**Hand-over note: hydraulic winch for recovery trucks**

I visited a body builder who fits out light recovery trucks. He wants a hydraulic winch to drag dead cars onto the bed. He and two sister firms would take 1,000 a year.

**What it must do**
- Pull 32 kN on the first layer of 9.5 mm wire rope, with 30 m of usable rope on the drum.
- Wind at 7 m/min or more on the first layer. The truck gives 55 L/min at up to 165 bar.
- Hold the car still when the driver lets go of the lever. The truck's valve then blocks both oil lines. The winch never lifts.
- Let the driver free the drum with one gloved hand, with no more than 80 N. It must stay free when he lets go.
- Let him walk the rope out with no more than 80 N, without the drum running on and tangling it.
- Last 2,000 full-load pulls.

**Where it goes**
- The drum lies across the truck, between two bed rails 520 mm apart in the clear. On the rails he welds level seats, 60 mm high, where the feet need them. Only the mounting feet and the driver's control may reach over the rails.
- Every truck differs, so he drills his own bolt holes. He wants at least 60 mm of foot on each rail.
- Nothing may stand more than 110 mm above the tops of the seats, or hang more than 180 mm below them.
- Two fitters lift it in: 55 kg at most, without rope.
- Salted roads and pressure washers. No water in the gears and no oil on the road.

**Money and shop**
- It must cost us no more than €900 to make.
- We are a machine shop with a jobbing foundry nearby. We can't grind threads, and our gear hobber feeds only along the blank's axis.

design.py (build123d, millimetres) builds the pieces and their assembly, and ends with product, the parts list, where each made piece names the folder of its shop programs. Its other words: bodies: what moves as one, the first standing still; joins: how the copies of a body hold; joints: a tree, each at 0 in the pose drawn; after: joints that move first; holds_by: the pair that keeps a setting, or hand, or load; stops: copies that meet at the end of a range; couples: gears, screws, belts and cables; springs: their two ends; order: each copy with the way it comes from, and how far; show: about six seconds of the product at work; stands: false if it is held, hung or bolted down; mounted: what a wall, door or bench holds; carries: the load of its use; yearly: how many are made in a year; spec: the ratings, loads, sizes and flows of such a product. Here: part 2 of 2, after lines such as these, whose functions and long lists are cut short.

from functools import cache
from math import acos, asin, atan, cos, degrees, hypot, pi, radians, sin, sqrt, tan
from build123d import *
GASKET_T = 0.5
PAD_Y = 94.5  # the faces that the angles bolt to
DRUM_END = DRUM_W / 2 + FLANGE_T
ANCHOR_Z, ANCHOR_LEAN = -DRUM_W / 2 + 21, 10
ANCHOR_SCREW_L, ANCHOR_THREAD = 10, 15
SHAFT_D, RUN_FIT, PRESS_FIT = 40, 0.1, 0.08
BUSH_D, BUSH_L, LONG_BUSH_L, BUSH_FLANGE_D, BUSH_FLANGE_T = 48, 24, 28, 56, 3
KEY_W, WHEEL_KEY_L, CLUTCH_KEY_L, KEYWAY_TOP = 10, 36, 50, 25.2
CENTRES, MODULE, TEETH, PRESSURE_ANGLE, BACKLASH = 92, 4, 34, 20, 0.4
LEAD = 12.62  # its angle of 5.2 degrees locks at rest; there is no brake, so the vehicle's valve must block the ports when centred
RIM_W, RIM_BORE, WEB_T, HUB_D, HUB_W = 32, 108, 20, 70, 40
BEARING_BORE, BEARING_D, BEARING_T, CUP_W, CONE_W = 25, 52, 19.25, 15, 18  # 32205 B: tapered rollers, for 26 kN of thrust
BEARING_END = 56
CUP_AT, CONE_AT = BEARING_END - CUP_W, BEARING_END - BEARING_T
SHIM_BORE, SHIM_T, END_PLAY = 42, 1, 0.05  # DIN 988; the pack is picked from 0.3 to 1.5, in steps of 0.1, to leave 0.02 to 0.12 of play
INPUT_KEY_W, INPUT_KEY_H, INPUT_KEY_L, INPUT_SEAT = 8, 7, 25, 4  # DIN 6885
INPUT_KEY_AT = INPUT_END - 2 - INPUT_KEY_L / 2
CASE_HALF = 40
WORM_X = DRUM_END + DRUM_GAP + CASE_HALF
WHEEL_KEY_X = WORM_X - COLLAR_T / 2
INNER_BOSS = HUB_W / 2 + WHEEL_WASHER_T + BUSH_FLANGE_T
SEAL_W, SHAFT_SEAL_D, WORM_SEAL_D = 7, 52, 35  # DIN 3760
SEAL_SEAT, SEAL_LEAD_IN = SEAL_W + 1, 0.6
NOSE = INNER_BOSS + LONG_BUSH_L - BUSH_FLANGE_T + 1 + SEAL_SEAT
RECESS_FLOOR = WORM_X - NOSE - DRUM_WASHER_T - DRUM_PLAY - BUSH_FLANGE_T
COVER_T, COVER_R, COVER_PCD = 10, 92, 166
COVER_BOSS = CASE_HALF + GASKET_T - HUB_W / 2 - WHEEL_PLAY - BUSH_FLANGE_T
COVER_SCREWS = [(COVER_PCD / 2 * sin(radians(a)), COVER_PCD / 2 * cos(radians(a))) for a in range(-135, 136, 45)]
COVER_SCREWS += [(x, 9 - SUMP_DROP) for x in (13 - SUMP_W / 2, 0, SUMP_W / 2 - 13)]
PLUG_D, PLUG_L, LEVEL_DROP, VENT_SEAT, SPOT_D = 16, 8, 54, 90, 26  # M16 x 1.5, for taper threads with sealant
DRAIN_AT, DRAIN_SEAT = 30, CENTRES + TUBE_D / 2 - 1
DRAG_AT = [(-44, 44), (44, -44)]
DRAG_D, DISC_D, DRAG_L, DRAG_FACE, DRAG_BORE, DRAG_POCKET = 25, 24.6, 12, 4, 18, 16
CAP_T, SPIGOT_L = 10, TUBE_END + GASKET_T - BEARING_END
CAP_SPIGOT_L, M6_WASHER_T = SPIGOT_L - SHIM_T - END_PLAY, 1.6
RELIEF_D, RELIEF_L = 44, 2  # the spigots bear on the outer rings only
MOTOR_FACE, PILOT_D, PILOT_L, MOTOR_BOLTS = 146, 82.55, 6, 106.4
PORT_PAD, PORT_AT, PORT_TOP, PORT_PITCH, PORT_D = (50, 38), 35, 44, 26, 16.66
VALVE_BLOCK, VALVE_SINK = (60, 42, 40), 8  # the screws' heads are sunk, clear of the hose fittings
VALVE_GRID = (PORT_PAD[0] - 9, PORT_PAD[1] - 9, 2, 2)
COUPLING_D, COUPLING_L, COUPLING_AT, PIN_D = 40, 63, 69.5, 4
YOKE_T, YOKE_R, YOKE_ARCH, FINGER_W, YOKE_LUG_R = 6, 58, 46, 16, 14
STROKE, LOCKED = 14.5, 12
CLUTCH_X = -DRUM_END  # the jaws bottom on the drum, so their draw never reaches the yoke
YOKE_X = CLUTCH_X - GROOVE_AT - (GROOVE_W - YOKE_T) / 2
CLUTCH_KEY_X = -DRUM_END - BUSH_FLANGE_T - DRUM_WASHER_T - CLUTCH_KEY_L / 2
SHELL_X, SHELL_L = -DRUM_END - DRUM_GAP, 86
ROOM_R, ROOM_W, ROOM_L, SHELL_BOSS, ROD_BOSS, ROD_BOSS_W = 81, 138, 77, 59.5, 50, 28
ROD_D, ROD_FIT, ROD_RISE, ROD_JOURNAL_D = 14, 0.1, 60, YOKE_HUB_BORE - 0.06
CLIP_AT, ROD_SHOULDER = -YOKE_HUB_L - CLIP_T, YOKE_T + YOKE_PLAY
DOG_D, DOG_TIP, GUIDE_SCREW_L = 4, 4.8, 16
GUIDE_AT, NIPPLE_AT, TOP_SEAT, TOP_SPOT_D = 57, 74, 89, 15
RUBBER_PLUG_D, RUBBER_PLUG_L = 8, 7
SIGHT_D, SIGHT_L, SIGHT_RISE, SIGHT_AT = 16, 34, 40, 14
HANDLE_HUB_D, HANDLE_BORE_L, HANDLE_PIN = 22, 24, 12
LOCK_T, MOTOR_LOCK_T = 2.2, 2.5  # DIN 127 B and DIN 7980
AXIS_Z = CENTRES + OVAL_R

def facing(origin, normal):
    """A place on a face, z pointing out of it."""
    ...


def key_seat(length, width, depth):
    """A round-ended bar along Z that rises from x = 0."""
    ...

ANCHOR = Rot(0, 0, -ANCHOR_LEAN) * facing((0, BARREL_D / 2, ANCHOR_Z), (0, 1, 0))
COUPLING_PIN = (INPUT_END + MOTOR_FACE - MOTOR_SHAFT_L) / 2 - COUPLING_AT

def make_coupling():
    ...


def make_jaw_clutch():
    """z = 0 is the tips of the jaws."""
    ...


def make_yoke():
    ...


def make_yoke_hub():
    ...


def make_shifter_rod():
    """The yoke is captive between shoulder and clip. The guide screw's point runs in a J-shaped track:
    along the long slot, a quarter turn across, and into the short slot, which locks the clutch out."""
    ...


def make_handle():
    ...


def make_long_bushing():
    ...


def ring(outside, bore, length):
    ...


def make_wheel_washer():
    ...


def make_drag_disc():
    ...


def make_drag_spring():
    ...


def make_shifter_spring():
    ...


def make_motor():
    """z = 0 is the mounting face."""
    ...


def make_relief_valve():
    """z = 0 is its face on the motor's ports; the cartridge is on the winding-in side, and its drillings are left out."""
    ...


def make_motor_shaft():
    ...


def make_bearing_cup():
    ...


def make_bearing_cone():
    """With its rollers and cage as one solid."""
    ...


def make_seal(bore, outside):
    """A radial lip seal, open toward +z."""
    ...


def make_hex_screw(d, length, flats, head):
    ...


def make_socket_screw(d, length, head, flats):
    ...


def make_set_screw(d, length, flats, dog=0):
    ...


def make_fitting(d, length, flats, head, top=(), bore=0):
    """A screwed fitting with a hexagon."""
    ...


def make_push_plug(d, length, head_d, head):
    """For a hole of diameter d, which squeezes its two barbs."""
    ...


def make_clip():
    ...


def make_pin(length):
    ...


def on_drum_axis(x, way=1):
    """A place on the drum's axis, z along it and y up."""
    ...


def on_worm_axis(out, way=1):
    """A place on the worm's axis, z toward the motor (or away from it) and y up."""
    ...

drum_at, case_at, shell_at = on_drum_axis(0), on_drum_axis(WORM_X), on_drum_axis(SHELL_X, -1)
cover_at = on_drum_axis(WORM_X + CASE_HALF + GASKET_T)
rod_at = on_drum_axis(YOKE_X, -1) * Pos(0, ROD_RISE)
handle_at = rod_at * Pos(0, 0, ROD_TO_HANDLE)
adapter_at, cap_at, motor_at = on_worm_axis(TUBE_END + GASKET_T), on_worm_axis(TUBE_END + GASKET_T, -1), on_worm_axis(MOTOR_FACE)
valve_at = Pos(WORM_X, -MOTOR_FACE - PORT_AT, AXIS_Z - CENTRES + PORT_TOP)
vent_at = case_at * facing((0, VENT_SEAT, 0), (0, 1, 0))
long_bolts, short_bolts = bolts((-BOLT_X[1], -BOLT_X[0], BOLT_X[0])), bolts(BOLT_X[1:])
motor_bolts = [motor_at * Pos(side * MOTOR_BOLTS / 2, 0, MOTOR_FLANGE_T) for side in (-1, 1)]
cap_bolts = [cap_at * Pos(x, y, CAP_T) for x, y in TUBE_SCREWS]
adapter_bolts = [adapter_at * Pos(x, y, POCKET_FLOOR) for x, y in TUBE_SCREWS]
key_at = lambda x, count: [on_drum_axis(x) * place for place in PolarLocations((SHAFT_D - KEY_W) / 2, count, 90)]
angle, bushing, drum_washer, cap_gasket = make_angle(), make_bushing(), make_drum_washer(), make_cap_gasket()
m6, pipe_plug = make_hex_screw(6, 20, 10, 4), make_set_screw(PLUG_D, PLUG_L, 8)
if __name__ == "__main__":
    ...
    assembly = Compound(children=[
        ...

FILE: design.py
        on_worm_axis(COUPLING_AT) * make_coupling(),  # Coupling-1
        on_drum_axis(CLUTCH_X, -1) * make_jaw_clutch(),  # Jaw clutch-1
        on_drum_axis(YOKE_X, -1) * make_yoke(),  # Yoke-1
        rod_at * make_yoke_hub(),  # Yoke hub-1
        rod_at * make_shifter_rod(),  # Shifter rod-1
        rod_at * Pos(0, 0, CLIP_AT) * make_clip(),  # Yoke clip-1
        rod_at * Pos(0, 0, YOKE_T) * make_shifter_spring(),  # Shifter spring-1

        handle_at * make_handle(),  # Handle-1
        on_drum_axis(WORM_X + CASE_HALF + GASKET_T - COVER_BOSS, -1) * bushing,  # Bushing-1
        on_drum_axis(SHELL_X - SHELL_BOSS) * bushing,  # Bushing-2
        on_drum_axis(RECESS_FLOOR) * bushing,  # Bushing-3
        on_drum_axis(-DRUM_END, -1) * bushing,  # Bushing-4
        on_drum_axis(WORM_X - INNER_BOSS) * make_long_bushing(),  # Long bushing-1
        on_drum_axis(WORM_X - NOSE, -1) * drum_washer,  # Drum washer-1
        on_drum_axis(-DRUM_END - BUSH_FLANGE_T, -1) * drum_washer,  # Drum washer-2
        on_drum_axis(WORM_X - HUB_W / 2, -1) * make_wheel_washer(),  # Wheel washer-1
        *[on_drum_axis(DRUM_END) * Pos(at) * make_drag_disc() for at in DRAG_AT],  # Drag disc
        *[on_drum_axis(DRUM_END + DRAG_FACE) * Pos(at) * make_drag_spring() for at in DRAG_AT],  # Drag spring
        motor_at * make_motor(),  # Motor-1
        motor_at * make_motor_shaft(),  # Motor shaft-1
        valve_at * make_relief_valve(),  # Relief valve-1
        *[valve_at * at * Pos(0, 0, VALVE_BLOCK[2] - VALVE_SINK) * make_socket_screw(6, 40, 10, 5) for at in GridLocations(*VALVE_GRID)],  # Valve screw
        *[on_worm_axis(CONE_AT, way) * make_bearing_cup() for way in (1, -1)],  # Bearing outer ring
        *[on_worm_axis(CONE_AT, way) * make_bearing_cone() for way in (1, -1)],  # Bearing inner ring
        on_worm_axis(BEARING_END, -1) * ring(BEARING_D - RUN_FIT, SHIM_BORE, SHIM_T),  # Bearing shim-1
        on_drum_axis(WORM_X - NOSE + SEAL_SEAT - SEAL_W) * make_seal(SHAFT_D, SHAFT_SEAL_D),  # Shaft seal-1
        adapter_at * facing((0, 0, RELIEF_L - SPIGOT_L + SEAL_SEAT), (0, 0, -1)) * make_seal(BEARING_BORE, WORM_SEAL_D),  # Worm seal-1
        *[at * key_seat(WHEEL_KEY_L, KEY_W, KEY_W) for at in key_at(WHEEL_KEY_X, 4)],  # Wheel key
        *[at * key_seat(CLUTCH_KEY_L, KEY_W, KEY_W) for at in key_at(CLUTCH_KEY_X, 2)],  # Clutch key
        on_worm_axis(INPUT_KEY_AT) * Rot(0, 0, 90) * Pos(BEARING_BORE / 2 - INPUT_SEAT, 0) * key_seat(INPUT_KEY_L, INPUT_KEY_W, INPUT_KEY_H),  # Worm key-1
        on_worm_axis(COUPLING_AT + COUPLING_PIN) * Rot(0, 90, 0) * make_pin(35),  # Coupling pin-1
        handle_at * facing((0, 0, HANDLE_PIN), (0, 1, 0)) * make_pin(HANDLE_HUB_D),  # Handle pin-1
        *[cover_at * Pos(x, y, COVER_T) * m6 for x, y in COVER_SCREWS],  # Cover screw
        *[at * ring(12, 6.4, M6_WASHER_T) for at in cap_bolts + adapter_bolts],  # Washer
        *[at * Pos(0, 0, M6_WASHER_T) * make_hex_screw(6, 25, 10, 4) for at in cap_bolts],  # Cap screw
        *[at * Pos(0, 0, M6_WASHER_T) * make_socket_screw(6, 50, 10, 5) for at in adapter_bolts],  # Adapter screw
        *[at * ring(18, 12.2, MOTOR_LOCK_T) for at in motor_bolts],  # Motor lock washer
        *[at * Pos(0, 0, MOTOR_LOCK_T) * make_socket_screw(12, 30, 18, 10) for at in motor_bolts],  # Motor screw
        *[at * ring(18.1, 10.2, LOCK_T) for at in long_bolts + short_bolts],  # Lock washer
        *[at * Pos(0, 0, LOCK_T) * make_hex_screw(10, 25, 16, 6.4) for at in long_bolts],  # Frame screw
        *[at * Pos(0, 0, LOCK_T) * make_hex_screw(10, 22, 16, 6.4) for at in short_bolts],  # Short frame screw
        drum_at * ANCHOR * Pos(0, 0, -0.3) * make_set_screw(10, ANCHOR_SCREW_L, 5),  # Rope screw-1
        shell_at * facing((0, ROD_RISE + DOG_TIP + GUIDE_SCREW_L, GUIDE_AT), (0, 1, 0)) * make_set_screw(6, GUIDE_SCREW_L, 3, 3),  # Guide screw-1
        shell_at * facing((0, TOP_SEAT, GUIDE_AT), (0, 1, 0)) * make_push_plug(RUBBER_PLUG_D, 6, TOP_SPOT_D - 0.5, 5),  # Rubber plug-1
        shell_at * facing((-PAD_Y, SIGHT_RISE, SIGHT_AT), (-1, 0, 0)) * make_push_plug(SIGHT_D, 8, 20, 2),  # Inspection plug-1
        shell_at * facing((0, TOP_SEAT, NIPPLE_AT), (0, 1, 0)) * make_fitting(10, 5.5, 11, 5, [(4.5, 0), (2.4, 4), (2.4, 6), (3.25, 7.5), (3.25, 8.5), (2, 11)]),  # Grease nipple-1
        vent_at * make_fitting(PLUG_D, 9, 19, 6, bore=10),  # Reducer-1
        vent_at * Pos(0, 0, 6) * make_fitting(10, 7, 12, 5, [(4, 0), (4, 2), (6, 2), (6, 5), (4.5, 7)]),  # Vent-1
        cover_at * Pos(0, -LEVEL_DROP, COVER_T) * pipe_plug,  # Pipe plug-1
        case_at * facing((DRAIN_AT, -DRAIN_SEAT, 0), (0, -1, 0)) * pipe_plug,  # Pipe plug-2
    ])


def copies(name, count):
    return [f"{name}-{k + 1}" for k in range(count)]


def made(folder, material, finish):
    return {"folder": folder, "material": material, "finish": finish}


def threaded(name, d, pitch, length, finish="zinc steel", more=()):
    return {"bought": name, "material": "steel", "finish": finish, "threads": [{"male": True, "d": d, "pitch": pitch, "from": [0, 0, 0], "to": [0, 0, -length]}, *more]}

def bought(name, material="steel", finish="steel", **more):
    return {"bought": name, "material": material, "finish": finish, **more}


def put(names, way, travel, **more):
    return {"put": [names] if isinstance(names, str) else names, "from": way, "travel": travel, **more}


def group(name, first, *steps):
    return {"group": name, "steps": [{"put": [first]}, *steps]}


PAINT = "light grey paint"
MOTOR = "hydraulic orbit motor 59 cm3, 175 bar, H pattern, SAE A two-bolt flange, 25 mm keyed shaft 44 mm long"
BEARING = "tapered roller bearing 32205 B, 25 x 52 x 19.25"
RIGHT, LEFT, FRONT, BACK, ABOVE, BELOW = [1, 0, 0], [-1, 0, 0], [0, -1, 0], [0, 1, 0], [0, 0, 1], [0, 0, -1]
ROD_Z, WORM_Z = AXIS_Z + ROD_RISE, AXIS_Z - CENTRES
PORTS = (-MOTOR_FACE - PORT_AT, WORM_Z + PORT_TOP + VALVE_BLOCK[2] - 3)

product = {
    "name": "Hydraulic worm-gear winch",
    "yearly": 1000,
    "pieces": {
        # The foundry delivers housings, cover and adapter solution treated and aged to T6
        "Gear housing": made("gear_housing", "aluminium A356", PAINT),
        "Cover": made("cover", "aluminium A356", PAINT),
        "Clutch housing": made("clutch_housing", "aluminium A356", PAINT),
        "Motor adapter": made("motor_adapter", "aluminium A356", PAINT),
        "Bearing cap": made("bearing_cap", "aluminium 6061-T6", PAINT),
        "Handle": made("handle", "aluminium A356", PAINT),
        "Angle": made("angle", "structural steel S355", PAINT),
        "Drum": made("drum", "ductile iron", PAINT),  # grade 500-7
        "Drum shaft": made("drum_shaft", "alloy steel 42CrMo4", "steel"),
        "Worm wheel": made("worm_wheel", "bronze CC333G", "bronze"),  # a cast aluminium bronze
        "Worm": made("worm", "case-hardening steel 16MnCr5", "steel"),
        "Coupling": made("coupling", "steel C45", "blackened steel"),
        "Jaw clutch": made("jaw_clutch", "alloy steel 42CrMo4", "blackened steel"),
        "Yoke": made("yoke", "structural steel S355", "zinc steel"),
        "Yoke hub": made("yoke_hub", "brass C360", "brass"),
        "Shifter rod": made("shifter_rod", "stainless steel 420", "stainless steel"),
        "Bushing": made("bushing", "phosphor bronze", "bronze"),
        "Long bushing": made("long_bushing", "phosphor bronze", "bronze"),
        "Drum washer": made("drum_washer", "steel C45", "steel"),
        "Wheel washer": made("wheel_washer", "steel C45", "steel"),
        "Drag disc": made("drag_disc", "phenolic laminate", "brown plastic"),
        "Drag spring": made("drag_spring", "spring steel", "steel"),
        "Shifter spring": made("shifter_spring", "spring steel", "steel"),
        "Cover gasket": made("cover_gasket", "card", "dark grey card"),
        "Cap gasket": made("cap_gasket", "card", "dark grey card"),
        "Motor": bought(MOTOR, "cast iron", PAINT, grams=6200, threads=[
            {"male": False, "d": 6, "pitch": 1, "from": [x, PORT_TOP, PORT_AT + z], "to": [x, PORT_TOP - 9, PORT_AT + z]}
            for x in (-VALVE_GRID[0] / 2, VALVE_GRID[0] / 2) for z in (-VALVE_GRID[1] / 2, VALVE_GRID[1] / 2)]),
        "Motor shaft": bought(MOTOR),
        "Relief valve": bought("relief valve block for the motor's port face, 60 L/min, adjustable to 160 bar, G3/8 ports, with O-rings", "aluminium 6061-T6", PAINT, grams=400),
        "Bearing outer ring": bought(BEARING),

        "Bearing inner ring": bought(BEARING),
        "Bearing shim": bought("shim rings DIN 988 42 x 52, pack of 1 mm"),
        "Shaft seal": bought("radial shaft seal DIN 3760 40 x 52 x 7 NBR", "rubber NBR", "black rubber"),
        "Worm seal": bought("radial shaft seal DIN 3760 25 x 35 x 7 NBR", "rubber NBR", "black rubber"),
        "Wheel key": bought("square key 10 x 10 x 36, round ends, cold-drawn C45 key steel DIN 6880"),
        "Clutch key": bought("square key 10 x 10 x 50, round ends, 42CrMo4 hardened and tempered to 40 HRC", "alloy steel 42CrMo4"),
        "Worm key": bought("parallel key DIN 6885 A 8 x 7 x 25"),
        "Coupling pin": bought("coiled spring pin ISO 8750 4 x 35"),
        "Handle pin": bought("coiled spring pin ISO 8750 4 x 22"),
        "Yoke clip": {"bought": "DIN6799 8"},
        # Hexagon screws are class 8.8, socket screws 12.9; those without a lock washer go in with thread locker
        "Cover screw": {"bought": "ISO4017 M6x20"},
        "Cap screw": {"bought": "ISO4017 M6x25"},  # class 10.9; these and the adapter's take the worm's thrust, and are drawn up to 13 kN each
        "Adapter screw": {"bought": "ISO4762 M6x50"},
        "Washer": {"bought": "ISO7089 M6"},  # 300 HV
        "Motor screw": {"bought": "ISO4762 M12x30"},
        "Valve screw": {"bought": "ISO4762 M6x40"},
        "Frame screw": {"bought": "ISO4017 M10x25"},
        "Short frame screw": {"bought": "ISO4017 M10x22"},
        "Rope screw": {"bought": "ISO4026 M10x10"},
        "Lock washer": bought("spring lock washer DIN 127 B 10 mm", finish="zinc steel"),  # split, and pressed flat
        "Motor lock washer": bought("spring lock washer DIN 7980 12 mm", finish="zinc steel"),  # split, and pressed flat
        "Guide screw": threaded("dog-point set screw ISO 4028 M6 x 16", 6, 1, GUIDE_SCREW_L - 3),
        "Grease nipple": threaded("straight grease nipple M10 x 1, long pattern, DIN 71412 head", 10, 1, 5.5),
        "Reducer": threaded("reducer M16 x 1.5 taper to M10 x 1", PLUG_D, 1.5, 9, more=[{"male": False, "d": 10, "pitch": 1, "from": [0, 0, 6], "to": [0, 0, -9]}]),
        "Vent": threaded("pressure relief vent M10 x 1 taper, 0.3 bar", 10, 1, 7),
        "Pipe plug": threaded("socket pipe plug DIN 906 M16 x 1.5", PLUG_D, 1.5, PLUG_L),
        "Rubber plug": bought("barbed rubber hole plug 8 mm", "rubber NBR", "black rubber"),
        "Inspection plug": bought("barbed plastic hole plug 16 mm", "TPE", "black plastic"),
    },
    "bodies": {
        "frame": ["Gear housing-1"],
        "worm": ["Worm-1", "Worm key-1", "Coupling-1", "Coupling pin-1", "Motor shaft-1", *copies("Bearing inner ring", 2)],
        "shaft": ["Drum shaft-1", "Worm wheel-1", "Drum washer-2", *copies("Wheel key", 4), *copies("Clutch key", 2)],
        "clutch": ["Jaw clutch-1"],
        "drum": ["Drum-1", "Bushing-3", "Bushing-4", "Rope screw-1"],
        "yoke": ["Yoke-1", "Yoke hub-1", "Shifter spring-1"],
        "handle": ["Shifter rod-1", "Yoke clip-1", "Handle-1", "Handle pin-1"],
    },
    # The guide screw is set just clear of the rod, and held there by thread locker
    "joins": [["Guide screw-1", "Clutch housing-1", "glue"]] + [[a, b, "press"] for a, b in (
        ("Bushing-1", "Cover-1"), ("Bushing-2", "Clutch housing-1"), ("Bushing-3", "Drum-1"), ("Bushing-4", "Drum-1"),
        ("Long bushing-1", "Gear housing-1"), ("Shaft seal-1", "Gear housing-1"), ("Worm seal-1", "Motor adapter-1"),
        ("Worm wheel-1", "Drum shaft-1"), ("Coupling pin-1", "Coupling-1"), ("Handle pin-1", "Handle-1"),
        ("Rubber plug-1", "Clutch housing-1"), ("Inspection plug-1", "Clutch housing-1"), ("Yoke hub-1", "Yoke-1"),
        *[(name, "Worm-1") for name in copies("Bearing inner ring", 2)])],
    "joints": [
        {"name": "motor", "type": "hinge", "on": "frame", "moves": "worm", "at": [WORM_X, 0, WORM_Z], "axis": FRONT},
        {"name": "wind", "type": "hinge", "on": "frame", "moves": "shaft", "at": [WORM_X, 0, AXIS_Z], "axis": RIGHT},
        {"name": "shift", "type": "slide", "on": "frame", "moves": "yoke", "at": [YOKE_X, 0, ROD_Z], "axis": LEFT, "range": [0, STROKE]},
        {"name": "lock", "type": "hinge", "on": "yoke", "moves": "handle", "at": [YOKE_X, 0, ROD_Z], "axis": LEFT, "range": [0, 90],
         "after": {"shift": STROKE}},  # let go at 90, it drops back to LOCKED and is caught there in the rod's short slot
        {"name": "clutch", "type": "slide", "on": "shaft", "moves": "clutch", "at": [CLUTCH_KEY_X, 0, AXIS_Z], "axis": LEFT, "range": [0, STROKE]},
        {"name": "spool", "type": "hinge", "on": "shaft", "moves": "drum", "at": [0, 0, AXIS_Z], "axis": RIGHT,
         "after": {"shift": STROKE}, "holds_by": ["Drag disc-1", "Drum-1"]},  # both discs drag; clutched in, the jaws leave 40 degrees of play
    ],
    "stops": [{"joint": "shift", "at": 0, "between": ["Jaw clutch-1", "Drum-1"]},
              {"joint": "shift", "at": STROKE, "between": ["Shifter rod-1", "Guide screw-1"]},
              *[{"joint": "lock", "at": at, "between": ["Shifter rod-1", "Guide screw-1"]} for at in (0, 90)]],
    "couples": [{"follows": "wind", "drive": "motor", "ratio": 1 / TEETH, "between": ["Worm wheel-1", "Worm-1"]},
                {"follows": "clutch", "drive": "shift", "ratio": 1, "between": ["Jaw clutch-1", "Yoke-1"]}],
    "springs": [{"copy": "Shifter spring-1", "from": ["yoke", [YOKE_X - YOKE_T, 0, ROD_Z]], "to": ["frame", [SHELL_X - ROD_BOSS, 0, ROD_Z]]}],
    "order": [
        {"put": ["Gear housing-1"]},
        put("Long bushing-1", RIGHT, 100),
        group("wheel shaft", "Drum shaft-1",
              *[put(key, way, 20) for key, way in zip(copies("Wheel key", 4), (ABOVE, FRONT, BELOW, BACK))],
              put("Worm wheel-1", LEFT, 440), put("Wheel washer-1", LEFT, 400)),
        put("@wheel shaft", RIGHT, 460),
        put("Shaft seal-1", LEFT, 370),  # on a fitting sleeve that covers the key seats
        put("Cover gasket-1", RIGHT, 20),
        group("cover", "Cover-1", put("Bushing-1", LEFT, 30)),
        put("@cover", RIGHT, 40), put(copies("Cover screw", 10), RIGHT, 30),
        put("Worm-1", BACK, 200, lead=LEAD, at=[WORM_X, 0, WORM_Z]),
        # Both ends of the worm's bore are still open, so each cone is pressed on against an anvil at the worm's other end
        put(["Bearing outer ring-2", "Bearing inner ring-2"], BACK, 60), put(["Bearing outer ring-1", "Bearing inner ring-1"], FRONT, 70),
        put("Bearing shim-1", BACK, 40), put("Cap gasket-2", BACK, 30),
        put("Bearing cap-1", BACK, 40), put(copies("Washer", 4), BACK, 10), put(copies("Cap screw", 4), BACK, 30),
        put("Cap gasket-1", FRONT, 40),
        group("adapter", "Motor adapter-1", put("Worm seal-1", BACK, 20)),
        put("@adapter", FRONT, 60), put(copies("Washer", 8)[4:], FRONT, 50), put(copies("Adapter screw", 4), FRONT, 90),
        {"put": ["Worm key-1"], "path": [[0, 0, INPUT_SEAT + 0.5], [0, -90, 0]]},
        group("coupling", "Coupling-1", put("Coupling pin-1", RIGHT, 45)),
        put("@coupling", FRONT, 80), put(["Motor-1", "Motor shaft-1"], FRONT, 50),
        put(copies("Motor lock washer", 2), FRONT, 20), put(copies("Motor screw", 2), FRONT, 40),
        put("Drum washer-1", LEFT, 360), put(copies("Drag spring", 2), LEFT, 30), put(copies("Drag disc", 2), LEFT, 30),
        group("drum", "Drum-1", put("Bushing-3", RIGHT, 50), put("Bushing-4", LEFT, 40),
              put("Rope screw-1", [0, sin(radians(ANCHOR_LEAN)), cos(radians(ANCHOR_LEAN))], 20)),
        put("@drum", LEFT, 370), put("Drum washer-2", LEFT, 90),
        put("Clutch key-1", ABOVE, 8), put("Clutch key-2", BELOW, 8), put("Jaw clutch-1", LEFT, 100),
        group("shifter", "Yoke-1", put("Yoke hub-1", RIGHT, 15), put("Shifter rod-1", LEFT, 30), put("Yoke clip-1", BACK, 20), put("Shifter spring-1", LEFT, 100)),
        put("@shifter", ABOVE, 70),
        group("clutch end", "Clutch housing-1", put("Bushing-2", RIGHT, 90), put("Grease nipple-1", ABOVE, 15), put("Inspection plug-1", BACK, 15)),
        put("@clutch end", LEFT, 120),  # over the chamfered ends of rod and shaft
        put("Guide screw-1", ABOVE, 35), put("Rubber plug-1", ABOVE, 15), put("Handle-1", LEFT, 35), put("Handle pin-1", ABOVE, 30),
        put("Angle-1", FRONT, 10), put("Angle-2", BACK, 30),
        put(["Lock washer-1", "Lock washer-2", "Lock washer-3", "Lock washer-7"], FRONT, 20),
        put(["Frame screw-1", "Frame screw-2", "Frame screw-3", "Short frame screw-1"], FRONT, 30),
        put(["Lock washer-4", "Lock washer-5", "Lock washer-6", "Lock washer-8"], BACK, 20),
        put(["Frame screw-4", "Frame screw-5", "Frame screw-6", "Short frame screw-2"], BACK, 30),
        put("Relief valve-1", ABOVE, 60), put(copies("Valve screw", 4), ABOVE, 50),  # last, as it stands in front of the frame screws
        put("Pipe plug-2", BELOW, 15), put("Pipe plug-1", RIGHT, 15), put("Reducer-1", ABOVE, 15), put("Vent-1", ABOVE, 15),
    ],
    "show": [
        {"move": {"shift": STROKE}, "seconds": 0.6}, {"move": {"lock": 90}, "seconds": 0.4}, {"move": {"shift": LOCKED}, "seconds": 0.2},
        {"move": {"spool": 360}, "seconds": 1.3},
        {"move": {"shift": STROKE}, "seconds": 0.2}, {"move": {"lock": 0}, "seconds": 0.4}, {"move": {"shift": 0}, "seconds": 0.4},
        {"move": {"motor": -180 * TEETH}, "seconds": 3, "steady": True},
    ],
    "carries": [{"on": ["Drum-1"], "newtons": 35600, "way": BACK}],
    "spec": {
        "work": [{"drive": "shift", "by": "hand", "out": "clutch", "travel": STROKE},
                 {"drive": "motor", "by": "motor", "out": "wind", "newtons": 1750000, "rated": 140000}],
        "loads": [{"joint": "wind", "newton_metres": 1750}],
        "flows": [{"of": "oil", "bar": 165, "bore": 10, "in": [WORM_X - PORT_PITCH / 2, *PORTS], "out": [WORM_X + PORT_PITCH / 2, *PORTS]}],
        "grams": 50000,
    },
    "stands": False,
    "mounted": copies("Angle", 2),  # the fitter drills the top legs to suit the vehicle, and bolts them down beside both housings
}
